**Hand-over: companion cat**

The buyer sells comfort products to care homes and to families with children. It has no factory and wants finished, boxed goods. Many of its users miss a pet but can't keep one.

They want a battery-powered robotic cat: a long-haired ragdoll, lying down, plush all over and soft in the arms. Nobody asks it to walk.

**What it does**
- Looks at least 20° to either side, tilting its head as a cat does, and crosses from side to side within 2 s. Nods through at least 30°.
- Wags its tail once a second.
- Widens and narrows its pupils, calls and purrs. The purr must be heard over the works.
- Answers a voice, and a hand on the back, on the chest or under the forelegs.

**Limits**
- At rest it fits a carton of 700 x 220 x 230 mm inside. At most 1.1 kg.
- Seven hours of ordinary use on a charge, budgeted at 0.85 W on average. Charges overnight (10 h) from a USB-C lead with a plug body of 12.4 x 6.5 mm. No socket or switch may show on back or sides, and nothing hard may be felt there.
- Nose, eyes and tail each stand a 90 N pull. The head stands 100 N from a hand, from above and from the side.
- Users will twist head and tail by force. It must work afterwards, and after falls from 0.85 m.
- Used indoors, with loose hair everywhere. EN 71 and EN IEC 62115 apply.

**Business**
- 20,000 a year. Works cost aim: €32, coat included.

**Our means**
We are a mid-sized toy maker: sewing, presses, moulding, board assembly, a toolroom, lathes and mills, printing, die cutting, foam and rubber work. Suppliers near us do die casting, springs, wire and tube bending, sintering, extrusion, blow moulding, plating and standard electrical parts.

**Design reasoning**

The hard part is the contrast. A limp, soft animal has to hold three or four moving axes that survive a child's grip. I take these load cases: 100 N on the head, 90 N pulls on nose, eyes and tail, a hand that twists any driven joint, and a fall.

Powered legs go first. Nobody asks for walking, four more drives would eat the €32, and a ragdoll should hang limp. The legs become stuffed tubes, sewn to the body and posed by hand. That leaves the head and the tail.

**A head tilt without a third motor**

Looking, nodding and tilting are three motions. A vertical turning axis would need a separate roll drive. If the turning axis leans 30° forward, the head rolls as it turns: at 30° about that axis the roll is asin(sin 30° x sin 30°) = 14°, while the gaze goes atan(0.433 / 0.900) = 26° to the side. So two drives do three jobs. I allow ±30° of turn, 20° up and 15° down, with hard stops 5° further out.

The nod drive could sit in the trunk and push a rod up the neck, but the turn shaft already holds the middle of the neck's foot, and the rod would have to share the rest with the head's cables. I put the nod gearbox in the skull instead. With it the head weighs about 140 g. With its centre at most 35 mm from the axis, nodding needs 0.14 x 9.81 x 0.035 = 0.05 N m plus the drag of the cloth. Turning needs about a quarter of that for the weight.

The neck is a hollow acetal collar, 39 mm across, running greased in a 39.4 mm journal. A deck on top carries the head's weight and a lip underneath takes a pull. Two arms, 3.8 mm thick, form a yoke for the nod axis. A sideways push of 100 N can land on one arm alone: 100 x 18 / (19.8 x 3.8² / 6) = 38 MPa at its foot. Acetal yields at about 65 MPa.

**A tail that wags without opening the rump**

A tail on an upright hinge would tug the rump's fur open at every wag. I use a rod moulded in a curve of 186 mm radius and turn it about its own root. The root stays in place, and the tip, 123 mm off the axis, swings 123 x sin 55° = 101 mm to each side. The rod turns in slippery braided sleeving, and the fur over it is sewn to the rump. A step from 12 to 9 mm behind the rod's hub takes the pull: 90 N on about 33 mm² is 3 MPa. A grip at the tip also straightens the curve, which strains the rod's 8.5 mm root by 4.25 / 186 = 2.3 %; a pull across the rod bends it further and has yet to be worked out.

**Drives that a hand may twist**

Small servos lose: their spur gears need current to hold the head up, and they strip when forced. At 60,000 drives a year our own gearbox pays for its tools. A 130-size brushed motor gives 0.8 mN m at 6,000 rpm. It turns a brass worm against a 28-tooth acetal wheel. The worm passes about 38 % of the power; below 50 % it can't be driven backwards, so the head stays up with no current.

- **Neck, both axes:** 28 x (34/12)² x (48/12) = 899 to 1, so 40°/s and 0.0008 x 899 x 0.38 x 0.9³ = 0.2 N m. I rate it at 0.18.
- **Tail:** 28 x 4 = 112 to 1, so 320°/s and 0.03 N m. The tail's 0.46 N, about 50 mm off the axis, asks 0.02 N m at the end of its swing.

A worm that holds also breaks when forced, so each output has a clutch: six sloping dogs pressed together by a spring of 3.4 N/mm, squeezed 5.5 mm, which is 19 N. I estimate that it slips at 0.25 to 0.4 N m, still to be tested, since grease decides much of it. At 0.4 N m the last gear's tooth sees 0.4 / 0.012 = 33 N. The tail's pinion covers the least of it, 3.9 mm; with a form factor of about 2.5 that is 33 x 2.5 / (3.9 x 0.5) = 42 MPa. A hollow potentiometer reads the shaft behind the clutch, so a slip loses no position.

The price settles the rest. Ten gears come from three moulds, the two neck gearboxes are identical, and all three drives share motor, worm, shaft, clutch and sensor. The output shaft is glass-filled nylon, moulded in one with flange, dogs, key and sensor stub; a steel shaft would need several operations. ABS cases without seals have to keep the hair out; their one window, for the motor's tags, is almost covered by the motor's end. Acetal gears and foam pads on the motors are for the noise.

**One case, split down the middle**

The neck journal and the tail guide both lie in the cat's middle plane, so I split the trunk case there. Each bearing opens with the case, and its parts drop in sideways. A tray with a lid would need separate bearing caps. The halves are ABS with 2 mm walls and 1° of draft, and every boss and rib points along the one mould opening. Six screws close the rim; two more draw the neck's journal together, because a sideways push on the head spreads it.

The skull is also two ABS shells. Ribs grip the nod gearbox, and a shelf reaches under its front so that the head can't be pulled off. Each eye lens has an 18 mm flange behind a 16.2 mm hole; the pull shears it at 90 / (π x 16 x 1.2) = 1.5 MPa. The nose is screwed on from inside and clamps the face cloth.

For the pupils I drop a moving shutter and a small display: both cost too much. A smoked cap over an LED turns blue like the iris when lit, except for a deep rib that stays dark as a slit.

**Between the case and the hand**

The case is 90 mm wide and the body about 150 at its narrowest, so the flanks have 28 mm of room above the legs and the back about 13 at its thinnest. Loose filling would wander and let the case be felt. I use foam shells, 5 mm thick, with ribs that stand on the case, and wadding in breast, head, legs and tail. Touch electrodes of conductive cloth lie right under the fur, since foam over them would weaken the signal. Fabric panels are blocked to shape and sewn.

**Current, cables and the way in**

Seven hours at 0.85 W is 6 Wh. One protected 18650 cell holds 3.7 x 2 = 7.4 Wh, and its steel can suits hugs better than a pouch. With everything running I expect 2.5 A; through 0.15 ohm that costs 0.38 V, so the drives rest below 3.5 V to keep the controller alive. Socket and switch sit under the belly; like the eyes' LEDs, they have their places but aren't in the model yet.

The head's cables are tied in the skull, loop for the nod, pass a grommet in the collar, loop again for the turn and are tied in the trunk. The microphone is in the head and the 36 mm speaker in the trunk, about 200 mm apart.

Gearboxes are loaded from above and closed first. The head is built round the yoke; then cell, boards, drives and head go into the left half, and the right half, with the speaker, closes it. The body's padding and coat follow. Hook-and-loop tape holds the belly's edges, but a child can open tape, and pull out foam and wadding to choke on. So the last step sews the edges together as well, from the ruff to the tail, with a doubled thread that also binds the holes for plug and switch. For service this seam is cut, the belly opens along the tape, the padding peels off, and then the case is unscrewed; afterwards the belly is sewn shut again. Whether a finger can still draw out foam through the plug's 18 mm hole is to be tested.

**Against the brief**

- Carton: met, 620 x 190 x 200 mm at rest in 700 x 220 x 230. Mass: met, about 0.9 kg of the 1.1 allowed.
- Look and nod: ranges met, 26° to either side where 20° is asked, and 35° in all where 30° is. From side to side is 60° about the leaning axis, 1.5 s at rated speed; to be tested on a low cell, against the cloth's drag. Tilt: met, 14° at full turn.
- Wag: 220° of travel at 320°/s takes 0.7 s, which leaves 0.3 s for reversals. To be tested on a low cell.
- Pupils: 9 mm wide when dark and a 2 mm slit when lit, by light alone; the LEDs have yet to be matched to the iris in daylight. Voice, touch through the fur, and a purr through nineteen 2.4 mm holes, foam and a coat: to be tested, as is the drives' noise.
- Seven hours: to be tested. A new cell leaves a fifth in hand, but the drives rest early and cells age.
- Charging: 2 Ah at 0.3 A is 6.7 h, which leaves 3.3 of the 10 h for the tail-off, so overnight is met. The plug's body of 12.4 x 6.5 mm fits its 18 x 7.4 mm window.
- Socket and switch hidden: met, but the cat has to lie on its side to charge. Nothing hard to the touch: to be tested, with the back as the thin spot.
- 90 N pulls: eye flange and rod step are lightly stressed; the rod's bending is still to be worked out, and the nose's screw, the skull's shelf and the tail's seam are to be tested.
- 100 N on the head: to be tested, with the yoke's arm as the weak spot.
- Forced twisting, falls, hair, the belly's seam and both standards: to be tested.
- €32: not costed. Soft legs, the leaning axis, shared drive parts and lit pupils serve it.

Two more weaknesses stay open. The tail rod sags by an estimated 3 mm, and by twice that once the acetal has crept; if the buyer finds that too limp, its 2.6 mm fins must grow. The cell is built in, so changing it means opening the case. From February 2027 EU battery law wants portable cells that the user can change, so the case needs a hatch, and the coat a way to it that a child can't open.

design.py (build123d, millimetres) builds the pieces and their assembly, and ends with product, the parts list, where each made piece names the folder of its shop programs. Part 1 of 3:

FILE: design.py
import math
from bisect import bisect
from functools import cache
from itertools import accumulate

from build123d import *

# ---------------------------------------------------------------- axes
NECK_Y, NECK_Z = -108, 118          # the turn and nod axes cross here
NECK_LEAN = 30                      # the turn axis leans forward, so the head rolls as it turns
HEAD_TURN = -8
TURN_RANGE, NOD_UP, NOD_DOWN, TAIL_RANGE, LEG_FOLD = 30, 20, 15, 55, 90
OVERRUN = 5                         # the neck's stops lie this far beyond the ranges that the controller uses
TAIL_ROOT, TAIL_DROP = 230, 194     # root of the tail, behind and below the neck in the neck's frame
NECK = Pos(0, NECK_Y, NECK_Z) * Rot(NECK_LEAN, 0, 0)                # Z is the turn axis, Y is parallel to the tail axis
TURNED = NECK * Rot(0, 0, HEAD_TURN)
HEAD = TURNED * NECK.inverse()
TAIL = NECK * Pos(0, TAIL_ROOT, -TAIL_DROP)                         # Y is the tail axis

# ---------------------------------------------------------------- coat
CLOTH = 1.5
GOLDEN = 0.618                      # staggers the locks
CROWDING = 36                       # narrow locks are lower, so that the cloth can follow them
FAR, STRIP = 600, 8                 # beyond the product; points across one strip of a loft
SEAM = 0.03                         # each panel stops this short of the middle
MANE_R, MANE_LOCK = 54, 2           # the head's skin is a ball where it sinks into the ruff
MANE_HEM = -18
RUFF_SEAM, HAUNCH_SEAM = 4, 120
# Trunk sections from the neck to the tail: spine y, z; breast or belly y, z; half width; widest at this share of the height; fullness above, below
TRUNK_ROWS = [
    (-63, 149, -155, 95, 54, 0.5, 2, 2),
    (-58, 147, -157, 90, 57, 0.5, 2, 2),
    (-51, 144, -158, 74, 66, 0.5, 2.1, 2),
    (-44, 142, -157, 56, 75, 0.47, 2.3, 1.9),
    (-38, 140, -153, 33, 82, 0.43, 2.4, 1.7),
    (-32, 138, -130, 28, 86, 0.31, 2.4, 2),
    (-26, 136, -104, 25, 89, 0.2, 2.3, 2.6),
    (-21, 134, -92, 10, 90, 0.18, 2.3, 3.2),
    (-15, 132, -76, 1, 90, 0.18, 2.3, 3.5),
    (-2, 129, -42, 0, 85, 0.25, 2.3, 3.5),
    (18, 125, 0, 0, 79, 0.42, 2.4, 2.8),        # from here to the tail
    (45, 122, 45, 0, 75, 0.55, 2.4, 2.4),
    (78, 121, 100, 0, 78, 0.55, 2.5, 2.4),
    (105, 120, 140, 0, 84, 0.47, 2.6, 2.6),
    (140, 112, 174, 3, 78, 0.4, 2.5, 2.8),
    (163, 97, 193, 22, 53, 0.45, 2.2, 2.4),
    (176, 85, 199, 46, 23, 0.5, 2, 2),
    (182, 83, 202, 48, 19, 0.5, 2, 2)]
TRUNK_LOCKS = (34, 27, 5)           # locks round the body, their step along the pile, their height
# The head is blended from lobes: centre, radii, fullness, width of the blend
HEAD_CENTRE = (0, -122, 132)
CRANIUM = ((0, -121, 139), (53, 46, 43), 2.6, 0)
HEAD_LOBES = [
    ((0, NECK_Y, NECK_Z), (MANE_R - MANE_LOCK,) * 3, 2, 4),
    ((22, -130, 126), (34, 33, 27), 2, 6),      # cheek
    ((0, -156, 126), (11, 28, 11), 2.2, 4),     # bridge of the nose
    ((12, -157, 116), (16, 27, 13), 2.3, 2),    # whisker pad
    ((0, -154, 107), (18, 25, 10), 2.2, 1.5)]   # chin
HEAD_LOCKS = (30, 16, 4)
EYE_X, EYE_Y, EYE_Z, EYE_D = 18, -163, 139, 16
EYE_SEAT = (9, 16)                  # the fur lies flat round the eye to the first radius, and rises to the second
NOSE_Y, NOSE_Z, NOSE_SEAT = -183, 122, (4, 9)
EAR_BASE, EAR_TILT, EAR_SPLAY = (36, -138, 168), 22, 20
EAR_ROWS = [(-4, 22, 16), (0, 22, 16), (10, 19, 14), (20, 13, 10), (28, 7, 6.5), (31, 4.6, 4.4), (33, 0.6, 0.6)]     # height, half width, half depth
EAR_HEM = 2.5                       # the lining stands out of the dark back
# Leg sections from the root to the toes: distance, half width, sole, top, fullness below
FORELEG_ROWS = [(-24, 1, 22, 24, 2), (-21, 12, 11, 35, 2), (-12, 21, 3, 43, 2.2), (0, 24, 0, 46, 2.3), (24, 23, 0, 42, 2.3), (44, 21, 1, 38, 2.4),
                (62, 23, 0, 42, 2.8), (75, 20, 0, 39, 2.8), (84, 12, 7, 30, 2.2), (87, 1, 17, 19, 2)]
HIND_LEG_ROWS = [(-21, 1, 20, 22, 2), (-18, 11, 10, 32, 2), (-11, 18, 3, 39, 2.2), (0, 21, 0, 42, 2.3), (24, 19, 0, 38, 2.4), (44, 18, 1, 33, 2.6),
                 (62, 21, 0, 36, 3), (75, 19, 0, 34, 3), (84, 11, 6, 27, 2.2), (87, 1, 15, 17, 2)]
LEG_LOCKS = (16, 9, 1.3)
LEG_RISE, LEG_SEAM, PAD_AT = 3, 5, 66
FORELEG_ROOT, FORELEG_TOE_IN, FORELEG_R = (52, -119), 26, 24
HIND_LEG_ROOT, HIND_LEG_TOE_IN, HIND_LEG_R = (71, 108), -2, 21
TAIL_BEND_R = 186
TAIL_ROWS = [(-6, 20), (0, 21), (25, 24), (80, 27), (160, 27), (208, 22), (236, 13), (246, 7), (249, 1)]   # distance, radius
TAIL_LOCKS = (12, 24, 5)

PADDING, PADDING_RIBS, PADDING_HEM, PADDING_TAIL_D, LEG_ROOM = 5, (-36, -4, 56, 116), 14, 54, 7     # the foam under the coat
BREAST_BACK, BREAST_WALL_TOP, BREAST_ROOM = -87, 68, 57         # the breast's wadding lies ahead of the foam's front wall, and keeps this far from the turn axis
LINING, THROAT_D, THROAT_HOLE = 0.5, 101, (60, -3.2)            # thin knit; the ring under the head's wadding, and its hole with that hole's y
GUSSET_R, GUSSET_TOP, GUSSET_FOLD = (47, 50, 55.5, 65), -1, (2.3, -34)      # the neck's gusset: its hem, its two walls and its rim before trimming; radius and level of its fold
LINER, LINER_REACH = (10, 0.4), 245                             # bore and wall of the sleeving round the tail's rod
PAD_CLOTH, PAD_MARGIN, PAD_WEB, PAD_RIM_R, BEAN_R, BEAN_LENGTH = 0.5, 1.5, 0.6, 4.4, 3, 4.2
TOE_BEANS = [(3.6, -10, 0), (9.2, -5, 20)]          # x, y and splay of each mirrored pair
HEEL_BEANS = [(0, 1.5, 0), (4, 4.5, -25)]
WHISKER_ROOT, WHISKER_D = (23, -178, 116), 0.3
WHISKER_TIPS = [(48, 4, 7), (50, 2, -2), (47, 6, -10), (45, 3, -18), (42, 7, -25)]
KNOT_R, EAR_TUFT_AT, EAR_TUFT_LEAN = 1, (0, 12, 4), 25
EAR_TUFT_TIPS = [(-12, -19, 17), (-6, -21, 25), (0, -20, 31), (6, -21, 29), (12, -19, 24)]
NOSE_OUTLINE = [(0, 4), (3.4, 4), (5, 2.8), (4.4, 0.8), (2.4, -1.2), (1.5, -3.8), (0, -4.8)]
NOSE_HEIGHT = 3.6
NOSE_STEM, NOSE_FLAT, NOSE_BOSS, NOSE_SCREW_SEAT = (4.4, 4), 1.8, 8, 6      # the flat keeps the nose upright; the screw bears this far behind the nose
MOUTH, THREAD_D = [(0, 109.8), (2, 108.8), (5, 107), (9, 105.6)], 0.8       # x and z of the stitches along one lip

# ---------------------------------------------------------------- mouldings and screws
DRAFT, SHELL_DRAFT = 0.6, 1
WALL, RIB, LIP = 2, 1.3, 1.5
PLAY, FIT = 0.1, 0.15               # on each side of a running fit; across a fit that only slips together
BIG, SMALL = 2.6, 2.0               # thread-forming screws
PILOT, CLEAR, BOSS = {BIG: 2.1, SMALL: 1.6}, {BIG: 2.9, SMALL: 2.3}, {BIG: 5.5, SMALL: 4.4}
WELL, WELL_BOSS = {BIG: 5.4, SMALL: 4.2}, {BIG: 8.2, SMALL: 6.6}            # the counterbore for a head, and the boss round it
HEAD_SEAT, THREAD_FLOOR, SPIGOT = 3.5, 8, 1.2
LEAD_IN, FUNNEL = 0.3, 0.6          # chamfers: at bores and spigots; where a piece has to find its way unseen

# ---------------------------------------------------------------- gearboxes: Z is the output axis, and the case parts at the motor's axis, z = 0
MODULE, PRESSURE_ANGLE, THINNING, SHIFT = 0.5, 20, 0.05, 0.3
PINION_TEETH, WORM_WHEEL_TEETH, WHEEL_TEETH, OUTPUT_TEETH = 12, 28, 34, 48   # neck 899 : 1, tail 112 : 1
WORM_D, WORM_LENGTH, WORM_BORE, WORM_AHEAD = 5, 10, 2, 13.5               # pitch diameter; its middle lies this far from the motor's face
WORM_LEAD, WORM_GROOVE = math.pi * MODULE, 0.4                               # the groove's width at its root
WORM_TIP_D, WORM_ROOT_D = WORM_D + 2 * MODULE, WORM_D - 2.5 * MODULE
MOTOR_D, MOTOR_FLATS, MOTOR_LENGTH, MOTOR_NOSE, MOTOR_TAIL, MOTOR_SHAFT_D, KNURL_D = 20.1, 15.1, 25, (6.15, 1.7), (10, 2.3), 2, 2.02     # size 130
TERMINAL, TERMINAL_AT, TERMINAL_WINDOW = (1.8, 0.4, 4.8), (2.4, 6.3), (7.6, 8.4)       # the tags leave the end cap beside its boss, at a flat
MOTOR_PAD, PAD_CORNER, PAD_SQUEEZED = (18, 11, 2), 2, 1.4
CASE_ROOM, CASE_WALL, CASE_CORNER, CASE_EDGE = 9, 1.6, 4.2, 1.2
CASE_HALF = CASE_ROOM + CASE_WALL
PIN_D, PIN_LENGTH, PIN_FOOT, GEAR_BORE, PIN_BOSS, END_PLAY = 2, 18, -8.6, 2.15, 4.4, 0.15      # ISO 2338 pins
PIN_SEAT, PIN_GRIP, PIN_HOLE = 1.97, 4, 2.1                                 # pressed at least this deep into the case; they slip into the lid
WORM_WHEEL_Z = (-1.5, 1.5, 6.5)     # underside, top of the wheel, top of the pinion; the tail's lies the other way up
PINION_FACE, WHEEL_FACE, SECOND_Z, THIRD_Z = 7.2, 2.5, -4.2, -7.2
FLANGE_D, FLANGE_Z, OUTPUT_TOP, OUTPUT_WEB = 19, (-8.8, -7.2), -2.6, 2.4
# The spring gives 19 N, and 23 N with the dogs ridden out. Greased, with a friction of 0.1 to 0.2 at dogs, teeth and bore, they slip at 0.25 to 0.4 N m.
DOGS, DOG_R, DOG_HEIGHT, DOG_ROOT, DOG_FLANK = 6, (6, 9), 1, 3.4, 46
SPRING_WIRE, SPRING_D, SPRING_COILS, SPRING_FREE, SPRING_FITTED = 1, 10, 4, 16.5, 11
SPRING_SEAT = FLANGE_Z[1] + OUTPUT_WEB
WASHER_SEAT = SPRING_SEAT + SPRING_FITTED                                   # a shoulder, which sets the spring's force
SHAFT_END, KEY_D, KEY_FLATS, KEY_LENGTH, SHAFT_D, SHAFT_CORE = 20, 8, 5.6, 6, 7, 2.8
WASHER_BORE, WASHER_D = 6, 15.3     # Starlock, 6 mm
STUB_D, STUB_FLAT, STUB_END = 4, 1.5, 15.6                                  # the D of a Murata SV01 position sensor
SENSOR_Z, SENSOR_BODY, SENSOR_ROTOR_D, SENSOR_WIPER = 12, (11, 12, 2.1), 6, (9, 0.7, 1.4)
SENSOR_BOARD, SENSOR_BOARD_X, SENSOR_SCREWS, SENSOR_PILOT = (36, 16, 1), -10, [(-13.5, 4.6), (-22, -4.4)], 4.8
SENSOR_HOLE = 2.4                   # the board floats on its screws until the stub has centred the sensor
TRUNNION_D, TRUNNION_FOOT, TRUNNION_EAR = 9, 20, 13.8                       # the head's left pivot, which bridges the nod sensor
TRUNNION_SCREWS = [(0, side * 12) for side in (1, -1)]
TAIL_SHAFT_TURN, TAIL_SENSOR_TURN = -90, -80
ROD_HUB_D, ROD_JOURNAL_D, ROD_CORE, ROD_REACH, ROD_SECTIONS = 12, 9, 3.6, 228, 12
ROD_FIN, ROD_SPAN, ROD_TIP = 2.6, (8.5, 5), (4, 10)                         # a cross of two fins, so wide at root and end; the round tip
GUIDE_END, GUIDE_RIB, TIP_CAP = 42, 22, (8, 12)                             # the guide reaches this far behind the tail's gearbox


def polar(radius, degrees, about=(0, 0)):
    return about[0] + radius * math.cos(math.radians(degrees)), about[1] + radius * math.sin(math.radians(degrees))


MESH_IN = 0.1                       # the pins stand this much closer, since the load pushes the gears apart by their play
OUTPUT_CENTRES, STAGE_CENTRES = (MODULE * (teeth + PINION_TEETH) / 2 - MESH_IN for teeth in (OUTPUT_TEETH, WHEEL_TEETH))
WORM_CENTRES = (MODULE * WORM_WHEEL_TEETH + WORM_D) / 2
THIRD_WAY, SECOND_WAY, FIRST_WAY, TAIL_WAY = 190, 145, 85, 120              # from each gear to the next faster one
THIRD = polar(OUTPUT_CENTRES, THIRD_WAY)
SECOND = polar(STAGE_CENTRES, SECOND_WAY, THIRD)
FIRST = polar(STAGE_CENTRES, FIRST_WAY, SECOND)
TAIL_FIRST = polar(OUTPUT_CENTRES, TAIL_WAY)
OUTPUT_BAY, WHEEL_BAY, WORM_WHEEL_BAY, MOTOR_BAY = 14.6, 11.1, 9.8, 13.8    # from these axes to the outside of the case
MOTOR_END = WORM_AHEAD + MOTOR_LENGTH + 2 * PLAY + CASE_WALL
NECK_RIGHT, NECK_LEFT, NECK_TOP = FIRST[0] + MOTOR_END - CASE_CORNER, SECOND[0] - WHEEL_BAY + CASE_CORNER, FIRST[1] + WORM_CENTRES + MOTOR_BAY - CASE_CORNER
TAIL_RIGHT, TAIL_LEFT, TAIL_TOP = TAIL_FIRST[0] + MOTOR_END - CASE_CORNER, TAIL_FIRST[0] - WORM_WHEEL_BAY + CASE_CORNER, TAIL_FIRST[1] + WORM_CENTRES + MOTOR_BAY - CASE_CORNER
NECK_CASE_SCREWS = [(NECK_RIGHT, 10.2), (NECK_LEFT, NECK_TOP), (-29, -7.8)]
TAIL_CASE_SCREWS = [(TAIL_RIGHT, 8), (TAIL_LEFT, TAIL_TOP), (TAIL_LEFT, CASE_CORNER - OUTPUT_BAY + 1)]
NECK_CASE = [(0, 0, OUTPUT_BAY), *((*p, CASE_CORNER) for p in (NECK_CASE_SCREWS[0], (NECK_RIGHT, NECK_TOP), NECK_CASE_SCREWS[1])), (*SECOND, WHEEL_BAY), (*NECK_CASE_SCREWS[2], CASE_CORNER)]
TAIL_CASE = [(0, 0, OUTPUT_BAY), *((*p, CASE_CORNER) for p in (TAIL_CASE_SCREWS[0], (TAIL_RIGHT, TAIL_TOP), *TAIL_CASE_SCREWS[1:]))]
TURN_DROP, TAIL_BACK = 56.6, 172.4                                          # places of the two gearboxes in the neck's frame
TURN_BOX = NECK * Plane((0, 0, -TURN_DROP), (-1, 0, 0), (0, 0, -1)).location
NOD_LEVEL = Plane((0, NECK_Y, NECK_Z), (0, 1, 0), (1, 0, 0)).location       # with the head straight ahead
NOD_BOX = HEAD * NOD_LEVEL
TAIL_BOX = NECK * Plane((0, TAIL_BACK, -TAIL_DROP), (1, 0, 0), (0, -1, 0)).location

# ---------------------------------------------------------------- neck, in the neck's frame
COLLAR_R, COLLAR_Z, DECK_R, LIP_R, LIP_TOP, JOURNAL_PLAY = 19.5, (-42, -20), 24.5, 21.5, -39, 0.2
ARM_X, ARM_R, ARM_FOOT = (17.8, 21.6), 8, 10
KEY_BAR, COLLAR_SCREW_Z = (12.4, 7.6), -28.5
TAB_WIDTH, TAB_OUT, TAB_Z, TAB_CORE = 12, 4, -23.4, 3.8         # the turn stops, under the deck
HORN_X, CHIN_HORN, NAPE_HORN, HORN_CORE = 6, (-22.6, -19), (19, 26), (2.8, -16.4)       # the nod stops, on the deck
TURRET_WALL, LUG_D, TURRET_LUGS = 3.2, 6, [(side * 26.3, -28) for side in (1, -1)]
GROMMET, GROMMET_AT, SHELF = (4.2, 6.4, 9, 5), (0, 11.5), 1.6   # bore, groove, flanges and height of the grommet that holds the head's cables in the collar
CABLE_ARCH = (18, -43)                                          # width and centre of the way out at the collar's back

# ---------------------------------------------------------------- skull, with the head straight ahead
SKULL_Y, SKULL_Z, SKULL_R, SKULL_DEPTH, BROW_R, NAPE_R = -120, 137, 40, 38, 27, 34
SKULL_RIM_R, SKULL_RIM = 40.5, 4    # a band at the parting, which leaves lip and groove their walls
SKULL_MOUTH = -2                    # the skull is open below this level of the neck's frame
SKULL_SCREWS = [(side * x, z) for x, z in ((25, 155), (29, 127)) for side in (1, -1)]
SNOUT, SNOUT_Z, SNOUT_Y = (30, 20, 8), 114, (-140, -175)
FRONT_RIBS, BACK_RIBS, CRADLE_RIB, CRADLE_WIDTH, CRADLE_GRIP = (128.5, 149.5), (132, 152), 1.6, 16, 9
SHELF_GUSSET_X = 4                  # two gussets stand on the chin and brace the shelf that keeps the skull on its gearbox
MIC, MIC_Z = (6, 2.7), 114
LENS_WALL, LENS_RISE, LENS_FLANGE, IRIS_SKIRT, PUPIL = 1, 4.2, (18, 1.2), 16, (9, 10.4)
PUPIL_WALL, SLIT, LED_ROOM = 1.2, 2, 2
BARREL_D, BARREL_LIP, IRIS_PEG, IRIS_PEG_X = 21, 1.2, 1.1, 8.3
EYE_BOARD, EYE_BOARD_Y, EYE_SCREW_Z = (53, 17, 1), -151.5, 4.6

# ---------------------------------------------------------------- trunk case, in (y, z)
TRUNK_HALF, TRUNK_R, TRUNK_EDGE, TRUNK_FLOOR = 45, 22, 19, 4.5
NECK_FACET, TAIL_FACET = -36, 190   # in the neck's frame


def from_neck(y, z):
    return tuple((NECK * Pos(0, y, z)).position)[1:]


TRUNK_CASE = [(*centre, TRUNK_R) for centre in (
    (-45, TRUNK_FLOOR + TRUNK_R), (from_neck(TAIL_FACET - TRUNK_R, -202.7)[0], TRUNK_FLOOR + TRUNK_R), from_neck(TAIL_FACET - TRUNK_R, -140),
    from_neck(42, NECK_FACET - TRUNK_R), from_neck(-18, NECK_FACET - TRUNK_R))]
TRUNK_SCREWS = [(-102, 55), (-14, 98), (104, 88), (122, 16), (24, 16), (-52, 22)]
MAIN_BOARD, MAIN_AT, MAIN_HOLES = (90, 52, 1.6), (31.6, 40, 71), [(x, y) for x in (-40, 40) for y in (-21, 21)]
PORT_BOARD, PORT_AT, PORT_HOLES = (46, 28, 1.6), (3.2, -12, 21.2), [(-18, 9), (18, 9)]
USB_X, USB_WINDOW, SWITCH_X, SWITCH_WINDOW = 10, (18, 7.4), -8, (9, 8)      # the window takes a USB-C plug's body, and shows the charge lamp beside it
CELL, CELL_AT, BAY, BAY_RIM, CELL_SCREW_Y, CELL_PAD = (18.6, 68), (75, 30), (70, 19.4), 22.2, 40.5, (60, 12, 3)      # a protected 18650 cell
LEAD_NOTCH, LEAD_Z = (3.6, 8), 5.8
SPEAKER, SPEAKER_AT, SPEAKER_SCREW_Y, CLAMP = (36, 5.5, 18), (20, 60), 24, (10, 1, 3)
CLAMP_Z = SPEAKER[1] + PAD_SQUEEZED
TIE_BOSS, TIE_X, TIE_BAND, TIE_HEAD, HARNESS_R = TRUNK_SCREWS[1], 3, (2.5, 1), 4.4, 2.4     # the head's cables are tied under this boss
HARNESS_DROP = WELL_BOSS[BIG] / 2 + HARNESS_R
HEAD_TIE_BOSS = SKULL_SCREWS[1]                                             # and under this one in the skull
GRILLE, GRILLE_D = [(0, 1), (6, 6), (12, 12)], 2.4                          # radius and count of each ring of holes
ELECTRODE, LEAD_WINDOW = 0.2, 2.4                                           # conductive cloth, right under the fur
ELECTRODES = {"back": ((-34, 34), (10, 100), (80, FAR)), "chest": ((-36, 36), (-FAR, -130), (50, 80)), "underarm": ((-24, 24), (-125, -90), (0, 36))}
TOUCH_LEADS = {"back": (46, 106), "chest": (-113.6, 47.8), "underarm": (-94, 32)}      # where their leads enter the case
TAPE_X, TAPE_Y, BELLY_HOLES = (10, 20), (-40, 130), [(USB_X, 18), (SWITCH_X, 12)]
RUMP_TAPE, RUMP_TAPE_TOP = (20, 1), 42                                      # with its seam cut, the belly opens from the ruff to the tail, 260 long, for a body 480 round
# Sockets: pitch, ways, and the place on the board. No two on one board are alike, and each drive has one for its motor and its sensor.
VH, PH, PICO = 3.96, 2, 1.25
MAIN_SOCKETS = {"J1": (VH, 2, 27, -19), "J2": (PH, 5, 4, 20), "J3": (PH, 6, 22, 20), "J4": (PH, 7, -27, 20), "J5": (PH, 2, -14, 20), "J8": (PICO, 6, 37, 8), "J9": (PICO, 3, 12, -20)}
PORT_SOCKETS = {"BT1": (VH, 3, -7, 9.2), "J2": (VH, 2, 6, 9.2)}
SENSOR_SOCKET, EYE_SOCKETS = (PICO, 3, -22, 3.6), {"J1": (PICO, 6, -EYE_X, -1.6), "J2": (PICO, 2, EYE_X, -1.6)}
SOCKET_FAMILY = {VH: "JST VH", PH: "JST PH", PICO: "Molex PicoBlade"}       # 10 A, 2 A and 1 A a contact
SOCKET_BODY = {VH: (3.9, 8.5, 10.9, 16.5, -0.55), PH: (3.9, 4.5, 6, 8, -0.55), PICO: (3, 3.7, 4.7, 5.7, -0.75)}   # ends, width, height, with its plug, offset
MAIN = Plane(MAIN_AT, (0, -1, 0), (-1, 0, 0)).location
PORT = Plane(PORT_AT, (0, -1, 0), (-1, 0, 0)).location
EYES = Plane((0, EYE_BOARD_Y + EYE_BOARD[2], EYE_Z), (1, 0, 0), (0, -1, 0)).location


def ease(value, start, end):
    t = min(max((value - start) / (end - start), 0), 1)
    return t * t * (3 - 2 * t)


def fuller(a, b, width):
    """The greater of a and b, blended over the width."""
    return max(a, b) + (max(width - abs(a - b), 0) ** 2 / (4 * width) if width else 0)


def spread(rows, count, sizes):
    """Rows at even steps of their first sizes, on curves that pass through the given rows and never overshoot them."""
    steps = [math.dist(a[:sizes], b[:sizes]) for a, b in zip(rows, rows[1:])]
    rates = [[(v - u) / h for u, v in zip(a, b)] for a, b, h in zip(rows, rows[1:], steps)]
    slopes = [rates[0], *([2 * p * q / (p + q) if p * q > 0 else 0 for p, q in zip(a, b)] for a, b in zip(rates, rates[1:])), rates[-1]]
    out = []
    for i in range(count):
        s, k = i * sum(steps) / (count - 1), 0
        while k < len(steps) - 1 and s > steps[k]:
            s, k = s - steps[k], k + 1
        t, h = s / steps[k], steps[k]
        out.append([(1 + 2 * t) * (1 - t) ** 2 * a + t * (1 - t) ** 2 * h * p + t * t * (3 - 2 * t) * b + t * t * (t - 1) * h * q
                    for a, b, p, q in zip(rows[k], rows[k + 1], slopes[k], slopes[k + 1])])
    return out


def half_ring(top, bottom, half_width, count, widest=0.5, above=2, below=2):
    """Evenly spaced points on the +X half of a plane section, from its bottom (y, z) to its top. Fullness 2 is an ellipse."""
    def point(turn):
        across, up = math.sin(turn), -math.cos(turn)
        power, reach = (above, 1 - widest) if up > 0 else (below, widest)
        r = (abs(across) ** power + abs(up) ** power) ** (-1 / power)
        return half_width * r * across, *(b + (widest + reach * r * up) * (t - b) for t, b in zip(top, bottom))
    fine = [point(math.radians(degree)) for degree in range(181)]
    run = [0, *accumulate(map(math.dist, fine, fine[1:]))]
    spots = [(min(bisect(run, s := run[-1] * k / count), 180) - 1, s) for k in range(count + 1)]
    return [Vector(point(math.radians(i + (s - run[i]) / (run[i + 1] - run[i])))) for i, s in spots]


def mirrored(point):
    return Vector(-point.X, point.Y, point.Z)


def lifted(rings, height):
    """The half rings moved outward along the surface's normals by height(ring, point). A small end ring is a pole, and moves along its axis."""
    def normals(i):
        ring, before, after = rings[i], rings[max(i - 1, 0)], rings[min(i + 1, len(rings) - 1)]
        around = [mirrored(ring[1]), *ring, mirrored(ring[-2])]
        ways = [(after[j] - before[j]).cross(around[j + 2] - around[j]).normalized() for j in range(len(ring))]
        pole = i in (0, len(rings) - 1) and (ring[0] - ring[-1]).length < 5
        return [(ways[0] + ways[-1]).normalized()] * len(ring) if pole else ways
    outward = math.copysign(1, sum(way.X for way in normals(len(rings) // 2)))
    return [[p + way * (outward * height(i, j)) for j, (p, way) in enumerate(zip(ring, normals(i)))] for i, ring in enumerate(rings)]


def softened(rings, passes):
    """The half rings with their creases rounded."""
    for _ in range(passes):
        rings = [[(a + b * 2 + c) / 4 for a, b, c in zip([mirrored(ring[1]), *ring], ring, [*ring[1:], mirrored(ring[-2])])] for ring in rings]
        rings = [rings[0], *([(a + b * 2 + c) / 4 for a, b, c in zip(*three)] for three in zip(rings, rings[1:], rings[2:])), rings[-1]]
    return rings


def combed(rings, locks, grown):
    """The half rings with staggered, pointed locks that lie along the loft. grown(point) is 0 where the pile is sheared."""
    count, step, height = locks
    run = [[0.0] * len(rings[0])]
    for a, b in zip(rings, rings[1:]):
        run.append([s + (q - p).length for s, p, q in zip(run[-1], a, b)])

    def lock(i, j):
        across, along, top = j * count / 2 / (len(rings[0]) - 1), run[i][j] / step, 0
        for row in range(int(along) - 3, int(along) + 2):
            for column in range(int(across) - 1, int(across) + 2):
                stagger = (column * GOLDEN + row * GOLDEN ** 2) % 1
                t = (along - row - stagger * 0.8) / 2.4
                if 0 < t < 1:
                    off = (across - column - row % 2 / 2 - (stagger - 0.5) * 0.7 * (t - 0.5)) / (0.8 - 0.45 * t)
                    top = max(top, ease(t, 0, 0.75) * ease(t, 1, 0.8) * ease(abs(off), 1, 0))
        lie = (rings[min(i + 1, len(rings) - 1)][j] - rings[max(i - 1, 0)][j]).normalized()
        width = lie.cross(rings[i][j] - rings[i][j - 1 if j else 1]).length * (len(rings[0]) - 1) * 2 / count
        return top * min(height, width ** 2 / CROWDING) * grown(rings[i][j])
    pile = softened([[q - p for p, q in zip(*pair)] for pair in zip(rings, lifted(rings, lock))], 1)
    return [[p + rise for p, rise in zip(*pair)] for pair in zip(rings, pile)]


def skin(rings, inset=0.0):
    """The solid lofted through the half rings and their mirror images, that far under their surface."""
    sections = []
    for i, ring in enumerate(lifted(rings, lambda i, j: -inset)):
        if i in (0, len(rings) - 1):                # the end sections are plane
            slope = (ring[-1] - ring[0]).normalized()
            ring = [Vector(p.X, 0, 0) + ring[0] + slope * (p - ring[0]).dot(slope) for p in ring]
        around = [mirrored(ring[1]), *ring, mirrored(ring[-2])]
        stops = [*range(0, len(ring) - STRIP // 2, STRIP), len(ring) - 1]
        sections.append(Wire([Edge.make_spline(ring[a:b + 1], [(around[k + 2] - around[k]) * share for k, share in ((a, 0.5), (b, 0.49))], parameters=list(range(b - a + 1)), scale=False)
                              for a, b in zip(stops, stops[1:])]))
    half = Shell.make_loft(sections)
    ends = [Face(Wire([*section.edges(), *section.mirror(Plane.YZ).edges()])) for section in (sections[0], sections[-1])]
    return Solid(Shell([*half.faces(), *half.mirror(Plane.YZ).faces(), *ends]))


def leg_place(root, toe_in, side):
    """The leg's frame: the origin lies under its root, and the toes point along -Y."""
    return Pos(side * root[0], root[1], 0) * Rot(0, 0, -side * toe_in) * Rot(-LEG_RISE, 0, 0)


def from_leg(point, root, toe_in, radius):
    """The way from the nearest point of a leg's middle line to the point."""
    start, way = Vector(*root, radius), Vector(0, -1, 0).rotate(Axis.Z, -toe_in)
    return point - start - way * min(max((point - start).dot(way), 0), PAD_AT)


LEGS = ((FORELEG_ROOT, FORELEG_TOE_IN, FORELEG_R), (HIND_LEG_ROOT, HIND_LEG_TOE_IN, HIND_LEG_R))


@cache
def trunk_rings(count=120, around=102):
    rings = [half_ring(r[0:2], r[2:4], r[4], around, *r[5:]) for r in spread(TRUNK_ROWS, count, 5)]
    for leg in LEGS:                                # the coat gives way where the legs nest in it
        rings = [[p + (way := from_leg(p, *leg)).normalized() * (fuller(way.length, leg[2] + 0.5, 10) - way.length) for p in ring] for ring in rings]
    return softened([[Vector(p.X * (0 < j < around), p.Y, p.Z) for j, p in enumerate(ring)] for ring in rings], 6)


@cache
def trunk_coat():
    up, back = Plane(NECK).z_dir, Plane(NECK).y_dir
    grown = lambda p: (ease(p.Z, 3, 16) * ease((p - NECK.position).dot(up), 9, -12) * ease((p - NECK.position).dot(back), TAIL_ROOT - 3, TAIL_ROOT - 22)
                       * math.prod(ease(from_leg(p, *leg).length - leg[2], 3, 14) for leg in LEGS))
    return combed(trunk_rings(), TRUNK_LOCKS, grown)


def ear_place(side):
    """The ear's frame: it stands on XY and opens toward -Y."""
    return Pos(side * EAR_BASE[0], *EAR_BASE[1:]) * Rot(0, side * EAR_TILT, 0) * Rot(0, 0, side * EAR_SPLAY)


EAR = Plane(ear_place(1))


def lobe_reach(way, centre, radii, power):
    """How far from the head's centre a ray leaves the lobe; less and less where it passes by."""
    start, step = [(h - c) / r for h, c, r in zip(HEAD_CENTRE, centre, radii)], [w / r for w, r in zip(way, radii)]
    size = lambda s: sum(abs(a + b * s) ** power for a, b in zip(start, step))
    near = -sum(a * b for a, b in zip(start, step)) / sum(b * b for b in step)
    low, high = near, near + 2 * max(radii)
    if size(near) > 1:
        return near - 2 * min(radii) * (size(near) - 1)
    for _ in range(16):
        middle = (low + high) / 2
        low, high = (middle, high) if size(middle) < 1 else (low, middle)
    return low


def ear_seat(point):
    """1 under the ear, where the fur lies flat, falling to 0 round it."""
    spot = point - EAR.origin
    return ease(math.hypot(spot.dot(EAR.x_dir) / EAR_ROWS[1][1], (spot.dot(EAR.y_dir) - 4) / 13), 1.7, 0.95)


def eye_seat(point):
    return ease(math.hypot(point.X - EYE_X, point.Z - EYE_Z), *EYE_SEAT[::-1]) * (point.Y < HEAD_CENTRE[1])


@cache
def head_rings(count=84, around=75):
    """Rings about the line from the nose to the back of the head, closer together on the face."""
    centre, nose = Vector(HEAD_CENTRE), Vector(0, NOSE_Y, NOSE_Z)
    ahead = (nose - centre).normalized()
    up, rings = ahead.cross(Vector(1, 0, 0)), []
    for i in range(count):
        t = i / (count - 1)
        polar, ring = math.radians(2 + 176 * (0.45 * t + 0.55 * t * t)), []
        for j in range(around + 1):
            turn = math.pi * j / around
            way = ahead * math.cos(polar) + (Vector(1, 0, 0) * math.sin(turn) - up * math.cos(turn)) * math.sin(polar)
            reach = lobe_reach(tuple(way), *CRANIUM[:3])
            for middle, radii, power, blend in HEAD_LOBES:
                lobe = lobe_reach(tuple(way), middle, radii, power)
                if middle[0]:
                    lobe = fuller(lobe, lobe_reach(tuple(mirrored(way)), middle, radii, power), blend)
                reach = fuller(reach, lobe, blend)
            if way.Y < -0.5:
                seat = (EYE_Y - centre.Y) / way.Y
                reach += (seat - reach) * eye_seat(centre + way * seat)
                seat = (NOSE_Y - centre.Y) / way.Y
                reach += (seat - reach) * ease((centre + way * seat - nose).length, *NOSE_SEAT[::-1])
            if way.dot(EAR.z_dir) > 0.3:
                seat = (EAR.origin - centre).dot(EAR.z_dir) / way.dot(EAR.z_dir)
                reach += (seat - reach) * ear_seat(centre + way * seat)
            ring.append(centre + way * reach)
        rings.append(ring)
    return softened(rings, 1)


@cache
def head_coat():
    nose, up = Vector(0, NOSE_Y, NOSE_Z), Plane(NECK).z_dir
    grown = lambda p: (ease((p - nose).length, 26, 56) * ease(p.Y, -60, -80) * (0.5 + 0.5 * ease((p - NECK.position).dot(up), 4, 14))
                       * (1 - eye_seat(p)) * (1 - ear_seat(p) * (p.Z > EYE_Z)))
    return combed(head_rings(), HEAD_LOCKS, grown)


@cache
def ear_rings():
    return [half_ring((-depth, z), (depth, z), half, 16) for z, half, depth in spread(EAR_ROWS, 20, 3)]


def leg_rings(rows, count=48, around=40):
    return [half_ring((-s, top), (-s, sole), half, around, 0.42, 2.1, below) for s, half, sole, top, below in spread(rows, count, 2)]


@cache
def leg_coat(hind):
    rings = leg_rings(HIND_LEG_ROWS if hind else FORELEG_ROWS)
    return combed(rings, LEG_LOCKS, lambda p: ease(p.Z, 4, 12) * ease(p.Y, -86, -78) * ease(p.Y, 4, -12))


def tail_point(distance, aside=0.0):
    """(y, z) on the tail's middle line, or that far above it. The line leaves along the axis and droops."""
    bend = distance / TAIL_BEND_R
    return (TAIL_BEND_R + aside) * math.sin(bend), (TAIL_BEND_R + aside) * math.cos(bend) - TAIL_BEND_R


@cache
def tail_rings(count=64, around=33):
    return [half_ring(tail_point(s, r), tail_point(s, -r), r, around) for s, r in spread(TAIL_ROWS, count, 2)]


@cache
def tail_coat():
    return combed(tail_rings(), TAIL_LOCKS, lambda p: ease(p.Y, 2, 24) * ease(math.dist((p.Y, p.Z), tail_point(TAIL_ROWS[-1][0])), 6, 28))


# ---------------------------------------------------------------- features that the mouldings share
def room(x=(-FAR, FAR), y=(-FAR, FAR), z=(-FAR, FAR)):
    """The box between those limits."""
    x, y, z = sorted(x), sorted(y), sorted(z)
    return Solid.make_box(x[1] - x[0], y[1] - y[0], z[1] - z[0], Plane((x[0], y[0], z[0])))


def post(at, d, tip, root, draft=DRAFT, plane=Plane.XY):
    """A boss or a core pin along the plane's normal, d across at its tip and growing toward its root."""
    length = abs(root - tip)
    base = Plane(plane.from_local_coords((*at, tip)), plane.x_dir, plane.z_dir * math.copysign(1, root - tip))
    return Solid.make_cone(d / 2, d / 2 + length * math.tan(math.radians(draft)), length, base) if draft else Solid.make_cylinder(d / 2, length, base)


def bore(at, d, start, end, plane=Plane.XY):
    return post(at, d, start, end, 0, plane)


def pilot(at, size, mouth, end, plane=Plane.XY):
    """The cored hole for a thread-forming screw, which narrows from its mouth."""
    return post(at, PILOT[size] + PLAY - 2 * abs(end - mouth) * math.tan(math.radians(DRAFT)), end, mouth, plane=plane)


def lead_in(at, d, mouth, way, size=LEAD_IN, plane=Plane.XY):
    """The countersink at the mouth of a hole, which runs that way along the plane's normal."""
    return post(at, d - 2 * PLAY, mouth + way * (size + PLAY), mouth, 45, plane)


def spigot(at, d, root, tip, plane=Plane.XY):
    """A round locating boss with a chamfered tip."""
    shoulder = tip + math.copysign(LEAD_IN, root - tip)
    return bore(at, d, root, shoulder, plane) + post(at, d - 2 * LEAD_IN, tip, shoulder, 45, plane)


def rib(x, y, tip, root, plane=Plane.XY, draft=DRAFT):
    """A rib along the plane's normal, between those limits at its tip and growing toward its root."""
    def outline(z, grown):
        (x0, x1), (y0, y1) = sorted(x), sorted(y)
        return Wire.make_polygon([plane.from_local_coords((u, v, z)) for u, v in ((x0 - grown, y0 - grown), (x1 + grown, y0 - grown), (x1 + grown, y1 + grown), (x0 - grown, y1 + grown))])
    return Solid.make_loft([outline(tip, 0), outline(root, abs(root - tip) * math.tan(math.radians(draft)))], ruled=True)


def about(middle, width):
    return middle - width / 2, middle + width / 2


def belt(circles, inset=0.0):
    """The face inside a belt laid anticlockwise round the circles (x, y, radius)."""
    ways = [math.degrees(math.atan2(b[1] - a[1], b[0] - a[0]) - math.acos((a[2] - b[2]) / math.dist(a[:2], b[:2]))) for a, b in zip(circles, circles[1:] + circles[:1])]
    arcs = [[polar(r - inset, start + (end - start) % 360 * share, (x, y)) for share in (0, 0.5, 1)] for (x, y, r), start, end in zip(circles, ways[-1:] + ways, ways)]
    return Face(Wire([edge for arc, after in zip(arcs, arcs[1:] + arcs[:1]) for edge in (Edge.make_three_point_arc(*arc), Edge.make_line(arc[2], after[0]))]))


def slab(face, plane, start, end, taper=0.0):
    """The face, laid in the plane at start and drawn along its normal to end."""
    with BuildPart() as block:
        extrude(plane.offset(start) * face, abs(end - start), dir=plane.z_dir * math.copysign(1, end - start), taper=taper)
    return block.part.solid()


def dish(face, plane, depth, edge):
    """A drafted block on the face, with its far edge rounded."""
    with BuildPart() as block:
        add(slab(face, plane, 0, depth, SHELL_DRAFT))
        fillet(block.faces().sort_by(Axis(plane.origin, plane.z_dir * math.copysign(1, depth)))[-1].edges(), edge)
    return block.part.solid()


def disc(d, at=(0, 0)):
    return Face(Wire.make_circle(d / 2, Plane((*at, 0))))


def within(parts, limit):
    return [solid for part in parts for solid in (part & limit).solids()]


def other_hand(part):
    with BuildPart() as twin:
        add(part)
        mirror(about=Plane.YZ, mode=Mode.REPLACE)
    return twin.part


# ---------------------------------------------------------------- gears
def toothed(teeth, shift):
    """An involute gear's section, with a tooth on +X."""
    angle, pitch = math.radians(PRESSURE_ANGLE), MODULE * teeth / 2
    base, root, tip = pitch * math.cos(angle), pitch - MODULE * (1.25 - shift), pitch + MODULE * (min(1 + shift, 1.2))
    involute = lambda a: math.tan(a) - a
    half = lambda r: math.degrees((MODULE * (math.pi / 2 + 2 * shift * math.tan(angle)) - THINNING) / (2 * pitch) + involute(angle) - involute(math.acos(min(base / r, 1))))
    foot, edges = max(base, root + 0.05), []
    for k in range(teeth):
        point = lambda r, side, k=k: polar(r, 360 * k / teeth + side * half(r))
        flank = (foot, (2 * foot + tip) / 3, tip)
        edges += [Edge.make_line(point(root, -1), point(foot, -1)), Edge.make_three_point_arc(*(point(r, -1) for r in flank)),
                  Edge.make_three_point_arc(point(tip, -1), point(tip, 0), point(tip, 1)), Edge.make_three_point_arc(*(point(r, 1) for r in flank[::-1])),
                  Edge.make_line(point(foot, 1), point(root, 1)), Edge.make_line(point(root, 1), point(root, -1, k + 1))]
    return Face(Wire(edges))


def make_worm():
    """Single start, right hand. The groove crosses +X at z = 0."""
    top = WORM_TIP_D / 2 + PLAY
    wide = WORM_GROOVE / 2 + (top - WORM_ROOT_D / 2) * math.tan(math.radians(PRESSURE_ANGLE))
    with BuildPart() as groove:
        with BuildSketch(Plane.XZ):
            Polygon((WORM_ROOT_D / 2, -WORM_GROOVE / 2), (top, -wide), (top, wide), (WORM_ROOT_D / 2, WORM_GROOVE / 2), align=None)
        sweep(path=Edge.make_helix(WORM_LEAD, WORM_LEAD, WORM_D / 2), is_frenet=True)
    with BuildPart() as worm:
        Cylinder(WORM_TIP_D / 2, WORM_LENGTH, rotation=(0, 0, 90), align=(Align.CENTER, Align.CENTER, Align.MIN))
        for turn in range(-1, math.ceil(WORM_LENGTH / WORM_LEAD) + 1):
            add(Pos(0, 0, turn * WORM_LEAD) * groove.part, mode=Mode.SUBTRACT)
        add(bore((0, 0), WORM_BORE, -1, WORM_LENGTH + 1), mode=Mode.SUBTRACT)
    return worm.part


def make_worm_wheel():
    low, middle, top = WORM_WHEEL_Z
    with BuildPart() as gear:
        extrude(Pos(0, 0, low) * toothed(WORM_WHEEL_TEETH, 0), middle - low)
        extrude(Pos(0, 0, middle) * toothed(PINION_TEETH, SHIFT), top - middle)
        add([bore((0, 0), GEAR_BORE, low, top), lead_in((0, 0), GEAR_BORE, low, 1), lead_in((0, 0), GEAR_BORE, top, -1)], mode=Mode.SUBTRACT)
    return gear.part


def make_compound_gear():
    with BuildPart() as gear:
        extrude(toothed(PINION_TEETH, SHIFT), PINION_FACE)
        extrude(Pos(0, 0, PINION_FACE) * toothed(WHEEL_TEETH, -SHIFT), WHEEL_FACE)
        add([bore((0, 0), GEAR_BORE, 0, PINION_FACE), lead_in((0, 0), GEAR_BORE, 0, 1), post((0, 0), GEAR_BORE + 0.3, PINION_FACE, PINION_FACE + WHEEL_FACE, 2)], mode=Mode.SUBTRACT)
    return gear.part


def dogs(play):
    """The clutch's dogs on the shaft's flange, or with play their pockets in the gear."""
    root, high = DOG_ROOT / 2 + play, DOG_HEIGHT + play
    top = root - high * math.tan(math.radians(DOG_FLANK))
    section = Face(Wire.make_polygon([(y, FLANGE_Z[1] + z) for y, z in ((-root, 0), (root, 0), (top, high), (-top, high))]))
    dog = slab(section, Plane.YZ, DOG_R[0] - 2 * play, DOG_R[1] + 2 * play)
    return [dog.rotate(Axis.Z, 360 * k / DOGS) for k in range(DOGS)]


def make_clutch_gear():
    with BuildPart() as gear:
        extrude(Pos(0, 0, FLANGE_Z[1]) * toothed(OUTPUT_TEETH, -SHIFT), OUTPUT_TOP - FLANGE_Z[1])
        add(post((0, 0), FLANGE_D, FLANGE_Z[1] + OUTPUT_WEB, OUTPUT_TOP, 2), mode=Mode.SUBTRACT)
        add([*dogs(PLAY / 2), bore((0, 0), SHAFT_D + 4 * PLAY, FLANGE_Z[0], 0), lead_in((0, 0), SHAFT_D + 4 * PLAY, FLANGE_Z[1], 1)], mode=Mode.SUBTRACT)
    return gear.part


def key_face(play=0.0):
    with BuildSketch() as key:
        Circle(KEY_D / 2 + play)
        Rectangle(KEY_FLATS + 2 * play, 2 * KEY_D, mode=Mode.INTERSECT)
    return key.face()


def stub_face(play=0.0):
    with BuildSketch() as stub:
        Circle(STUB_D / 2 + play)
        with Locations((STUB_FLAT + play + STUB_D / 2, 0)):
            Rectangle(STUB_D, STUB_D, mode=Mode.SUBTRACT)
    return stub.face()


def key_socket(plane, mouth, end):
    """For the output shaft's key, with its lead-in."""
    way = math.copysign(1, end - mouth)
    return [slab(key_face(FIT / 2), plane, mouth, end), slab(key_face(FIT / 2 + LEAD_IN), plane, mouth, mouth + way * (LEAD_IN + PLAY), 45)]


def make_output_shaft():
    """From the key to the sensor's stub: journal, dog flange, seat of gear and spring, seat of the washer, second journal."""
    shoulder = CASE_ROOM - END_PLAY
    with BuildPart() as shaft:
        add(slab(key_face(), Plane.XY, KEY_LENGTH - SHAFT_END, -SHAFT_END, DRAFT))
        add([bore((0, 0), KEY_D, KEY_LENGTH - SHAFT_END, FLANGE_Z[0]), bore((0, 0), FLANGE_D, *FLANGE_Z), post((0, 0), SHAFT_D - PLAY / 2, WASHER_SEAT, FLANGE_Z[1]),
             spigot((0, 0), WASHER_BORE, WASHER_SEAT, shoulder), bore((0, 0), STUB_D, shoulder, SENSOR_Z), *dogs(0)])
        add(slab(stub_face(), Plane.XY, SENSOR_Z, STUB_END, DRAFT))
        chamfer([edge for k in (0, -1) for edge in shaft.edges().group_by(Axis.Z)[k]], LEAD_IN)
        add(post((0, 0), SHAFT_CORE, WASHER_SEAT - 1, -SHAFT_END), mode=Mode.SUBTRACT)
    return shaft.part


def trunnion_hollow():
    return [rib((-TRUNNION_FOOT / 2 - 1, TRUNNION_FOOT / 2 - CASE_WALL), about(0, SENSOR_BOARD[1] + 6 * PLAY), STUB_END + 3 * PLAY, CASE_HALF), post((0, 0), TRUNNION_D - 2 * WALL - 0.4, ARM_X[1], STUB_END)]


def make_nod_trunnion():
    """A hood over the nod sensor, open toward its board, with the pin that runs in the yoke's left arm. Its ears sit on two bosses of the lid."""
    roof = ARM_X[0] - PLAY
    with BuildPart() as trunnion:
        add(rib(about(0, TRUNNION_FOOT - 2 * PLAY), about(0, TRUNNION_FOOT - 2 * PLAY), roof, CASE_HALF))
        for at in TRUNNION_SCREWS:
            add([post(at, WELL_BOSS[SMALL], TRUNNION_EAR, CASE_HALF), rib(about(0, WELL_BOSS[SMALL] - 1), (at[1] * 0.7, at[1]), TRUNNION_EAR, CASE_HALF)])
        add(spigot((0, 0), TRUNNION_D, roof, ARM_X[1]))
        add(trunnion_hollow(), mode=Mode.SUBTRACT)
        for at in TRUNNION_SCREWS:
            add([post(at, BOSS[SMALL] + PLAY, SENSOR_Z + PLAY, CASE_HALF), lead_in(at, BOSS[SMALL] + PLAY, CASE_HALF, 1), bore(at, CLEAR[SMALL], CASE_HALF, TRUNNION_EAR)], mode=Mode.SUBTRACT)
    return trunnion.part


# The rod is built in the tail's frame. Its hub turns in the trunk's guide, whose step takes a pull on the tail.
KEY_MOUTH = SHAFT_END - KEY_LENGTH + PLAY
HUB_END = SHAFT_END + PLAY + WALL
ROD_AXIS = Plane((0, TAIL_BACK - TAIL_ROOT, 0), (0, 0, 1), (0, 1, 0))       # levels in it are distances behind the gearbox's middle
GUIDE = TAIL * ROD_AXIS.location


def rod_place(distance):
    """On the rod's middle line, so far behind the tail's root, with Z along the rod. Ahead of the root it is straight."""
    curved = max(distance, 0)
    return Pos(0, *tail_point(curved)) * Rot(-90 - math.degrees(curved / TAIL_BEND_R), 0, 0) * Pos(0, 0, distance - curved)


ROD_END = rod_place(ROD_REACH)


def rod_socket():
    return [*key_socket(ROD_AXIS, KEY_MOUTH, SHAFT_END + PLAY), post((0, 0), ROD_CORE, GUIDE_END - 1, SHAFT_END, plane=ROD_AXIS)]


def make_tail_rod():
    """Moulded in its curve: a keyed hub, a hollow journal, and a tapering cross."""
    (root, end), start, reach, fin = ROD_SPAN, ROD_AXIS.origin.Y + GUIDE_END, ROD_REACH - ROD_TIP[1], ROD_FIN / 2
    with BuildPart() as rod:
        for k in range(ROD_SECTIONS + 1):
            span = (root + (end - root) * k / ROD_SECTIONS) / 2
            half = [(fin, -span), (fin, -fin), (span, PLAY - fin), (span, fin - PLAY), (fin, fin), (fin, span)]
            with BuildSketch(Plane(rod_place(start + (reach - start) * k / ROD_SECTIONS))):
                Polygon(*half, *((-x, -y) for x, y in half), align=None)
        loft()
        add([spigot((0, 0), ROD_HUB_D, KEY_MOUTH, HUB_END, ROD_AXIS), bore((0, 0), ROD_JOURNAL_D, HUB_END, GUIDE_END + 1.5, ROD_AXIS), spigot((0, 0), ROD_TIP[0], -ROD_TIP[1] - 1, 0, Plane(ROD_END))])
        add(rod_socket(), mode=Mode.SUBTRACT)
    return rod.part


def make_tail_tip_cap():
    """Pushed on, and shut in by the liner; the rod ends at z = 0."""
    d, length = TIP_CAP
    with BuildPart() as cap:
        add(bore((0, 0), d, WALL + 1 - length, WALL + 1))
        fillet(cap.edges().sort_by(Axis.Z)[-1], d / 2 - 1)
        add(bore((0, 0), ROD_TIP[0] - 0.08, -length, 0), mode=Mode.SUBTRACT)
    return cap.part


# ---------------------------------------------------------------- gear cases
def motor_place(first):
    """The motor's face, for the worm wheel at first. The shaft points along -X."""
    return Plane((first[0] + WORM_AHEAD, first[1] + WORM_CENTRES, 0), (0, -1, 0), (-1, 0, 0))


def pin_foot(low):
    """The bottom of the pin's seat under a gear with that underside."""
    return min(PIN_FOOT, low - END_PLAY - PIN_GRIP)


def terminal_window(motor):
    return rib(about(motor.origin.X + MOTOR_LENGTH + 1, 4), about(motor.origin.Y, TERMINAL_WINDOW[0]), -TERMINAL_WINDOW[1], 0)

def gear_case(outline, screws, gears, side):
    """The case (side -1) or its lid (1): a tub with screw bosses, seats for the pins, a journal for the shaft and a cradle for the motor. gears: centre, underside, top."""
    motor, floor, dowel = motor_place(gears[0][0]), side * CASE_ROOM, WELL[SMALL] - 3 * PLAY
    with BuildPart() as case:
        add(dish(belt(outline), Plane.XY, side * CASE_HALF, CASE_EDGE))
        add(dish(belt(outline, CASE_WALL), Plane.XY, floor, CASE_EDGE / 2), mode=Mode.SUBTRACT)
        add([post(at, WELL_BOSS[SMALL], 0, floor) for at in screws])
        add([post(at, PIN_BOSS, (low, top)[side > 0] + side * END_PLAY, floor) for at, low, top in gears])
        add(rib(about(motor.origin.X - PLAY - RIB / 2, RIB), (motor.origin.Y - MOTOR_NOSE[0], motor.origin.Y + MOTOR_BAY - 1), 0, floor))
        if side < 0:
            add([spigot(at, dowel - FIT, 0, SPIGOT) for at in screws] + [post(at, PIN_BOSS, pin_foot(low) - SPIGOT, -CASE_HALF) for at, low, _ in gears if pin_foot(low) < PIN_FOOT])
            add(post((0, 0), KEY_D + 2 * CASE_WALL, -CASE_HALF - SPIGOT, -CASE_HALF))
            add([pilot(at, SMALL, SPIGOT, floor) for at in screws], mode=Mode.SUBTRACT)
            add([cut for at, low, _ in gears for cut in (bore(at, PIN_SEAT, pin_foot(low), 0), lead_in(at, PIN_SEAT, low - END_PLAY, -1))], mode=Mode.SUBTRACT)
            add([bore((0, 0), KEY_D + 2 * PLAY, 0, -SHAFT_END), lead_in((0, 0), KEY_D + 2 * PLAY, floor, -1), terminal_window(motor)], mode=Mode.SUBTRACT)
        else:
            add(post((0, 0), STUB_D + 2 * WALL, SENSOR_Z, CASE_HALF))
            add([cut for at in screws for cut in (bore(at, dowel, 0, SPIGOT + PLAY), lead_in(at, dowel, 0, 1), bore(at, CLEAR[SMALL], 0, HEAD_SEAT), post(at, WELL[SMALL], HEAD_SEAT, CASE_HALF))], mode=Mode.SUBTRACT)
            add([cut for at, low, top in gears for cut in (post(at, PIN_HOLE, pin_foot(low) + PIN_LENGTH + 2 * PLAY, 0), lead_in(at, PIN_HOLE, top + END_PLAY, 1, FUNNEL))], mode=Mode.SUBTRACT)
            add([bore((0, 0), STUB_D + FIT, 0, SHAFT_END), lead_in((0, 0), STUB_D + FIT, floor, 1)], mode=Mode.SUBTRACT)       # less play than the sensor has, so the lid bears the stub
        add([bore((0, 0), MOTOR_NOSE[0] + FIT, 0, 2, motor), bore((0, 0), MOTOR_TAIL[0] + FIT, -MOTOR_LENGTH, -MOTOR_LENGTH - 3, motor)], mode=Mode.SUBTRACT)
    return case.part


def gear_lid(outline, screws, gears, mounts):
    """The lid, with bosses for screws at the mounts."""
    with BuildPart() as lid:
        add(gear_case(outline, screws, gears, 1))
        add([boss for at in mounts for boss in (post(at, BOSS[SMALL], SENSOR_Z, CASE_ROOM), post(at, BOSS[SMALL], SENSOR_Z - SENSOR_PILOT - 1, CASE_ROOM))])
        add([pilot(at, SMALL, SENSOR_Z, SENSOR_Z - SENSOR_PILOT) for at in mounts], mode=Mode.SUBTRACT)
    return lid.part


NECK_GEARS = [(FIRST, *WORM_WHEEL_Z[::2]), (SECOND, SECOND_Z, SECOND_Z + PINION_FACE + WHEEL_FACE), (THIRD, THIRD_Z, THIRD_Z + PINION_FACE + WHEEL_FACE)]
TAIL_GEARS = [(TAIL_FIRST, -WORM_WHEEL_Z[2], -WORM_WHEEL_Z[0])]


def make_neck_gear_case():
    return gear_case(NECK_CASE, NECK_CASE_SCREWS, NECK_GEARS, -1)


def make_neck_gear_lid():
    return gear_lid(NECK_CASE, NECK_CASE_SCREWS, NECK_GEARS, SENSOR_SCREWS + TRUNNION_SCREWS)


def make_tail_gear_case():
    return gear_case(TAIL_CASE, TAIL_CASE_SCREWS, TAIL_GEARS, -1)


def make_tail_gear_lid():
    return gear_lid(TAIL_CASE, TAIL_CASE_SCREWS, TAIL_GEARS, [tuple(Vector(at).rotate(Axis.Z, TAIL_SENSOR_TURN))[:2] for at in SENSOR_SCREWS])


def make_motor_pad():
    with BuildPart() as pad:
        with BuildSketch():
            RectangleRounded(*MOTOR_PAD[:2], PAD_CORNER)
        extrude(amount=MOTOR_PAD[2])
    return pad.part


# ---------------------------------------------------------------- neck
KEY_TOP = SHAFT_END - TURN_DROP + PLAY


def key_relief(side):
    """Cores the bar behind the turn shaft's socket."""
    return rib(about(0, KEY_D), (COLLAR_Z[0] + 3.2, KEY_TOP + 0.3), side * (KEY_FLATS / 2 + WALL), side * DECK_R, Plane.YZ)


def turn_stop(side):
    """A cored tab whose flanks lie square on those of the turret's notch at the ends of the turn."""
    slope = math.tan(math.radians(TURN_RANGE + OVERRUN))
    corners = [(side * (COLLAR_R + out), hand * (TAB_WIDTH / 2 - out * slope)) for out, hand in ((-WALL, -1), (TAB_OUT, -1), (TAB_OUT, 1), (-WALL, 1))]
    tab = slab(Face(Wire.make_polygon(corners[::side])), Plane.XY, TAB_Z - 1, COLLAR_Z[1] + 1)
    core = rib(about(0, TAB_CORE), (COLLAR_Z[0], 0), 0, side * DECK_R, Plane.YZ)
    return ((tab & rib(about(0, 2 * TAB_WIDTH), (TAB_Z, 0), side * DECK_R, 0, Plane.YZ)) - core).solids()


def nod_stops(side):
    """Two horns: the nod gearbox comes down on the front one, and the skull's rim on the rear one."""
    chin, nape = (rib(y, (COLLAR_Z[1] + 3 * PLAY, 0), side * HORN_X, 0, Plane.YZ) for y in (CHIN_HORN, NAPE_HORN))
    down, up = (Rot(angle, 0, 0) * NECK.inverse() for angle in (NOD_DOWN + OVERRUN, -NOD_UP - OVERRUN))
    core = post((sum(NAPE_HORN) / 2, HORN_CORE[1]), HORN_CORE[0], 0, side * HORN_X, plane=Plane.YZ)
    return [chin - slab(belt(NECK_CASE), Plane(down * NOD_LEVEL), -CASE_HALF, CASE_HALF), (nape & below_skull(LINING).moved(up)) - core]


def cable_arch():
    return bore((0, CABLE_ARCH[1]), CABLE_ARCH[0], -GROMMET_AT[1], -DECK_R, Plane.XZ)
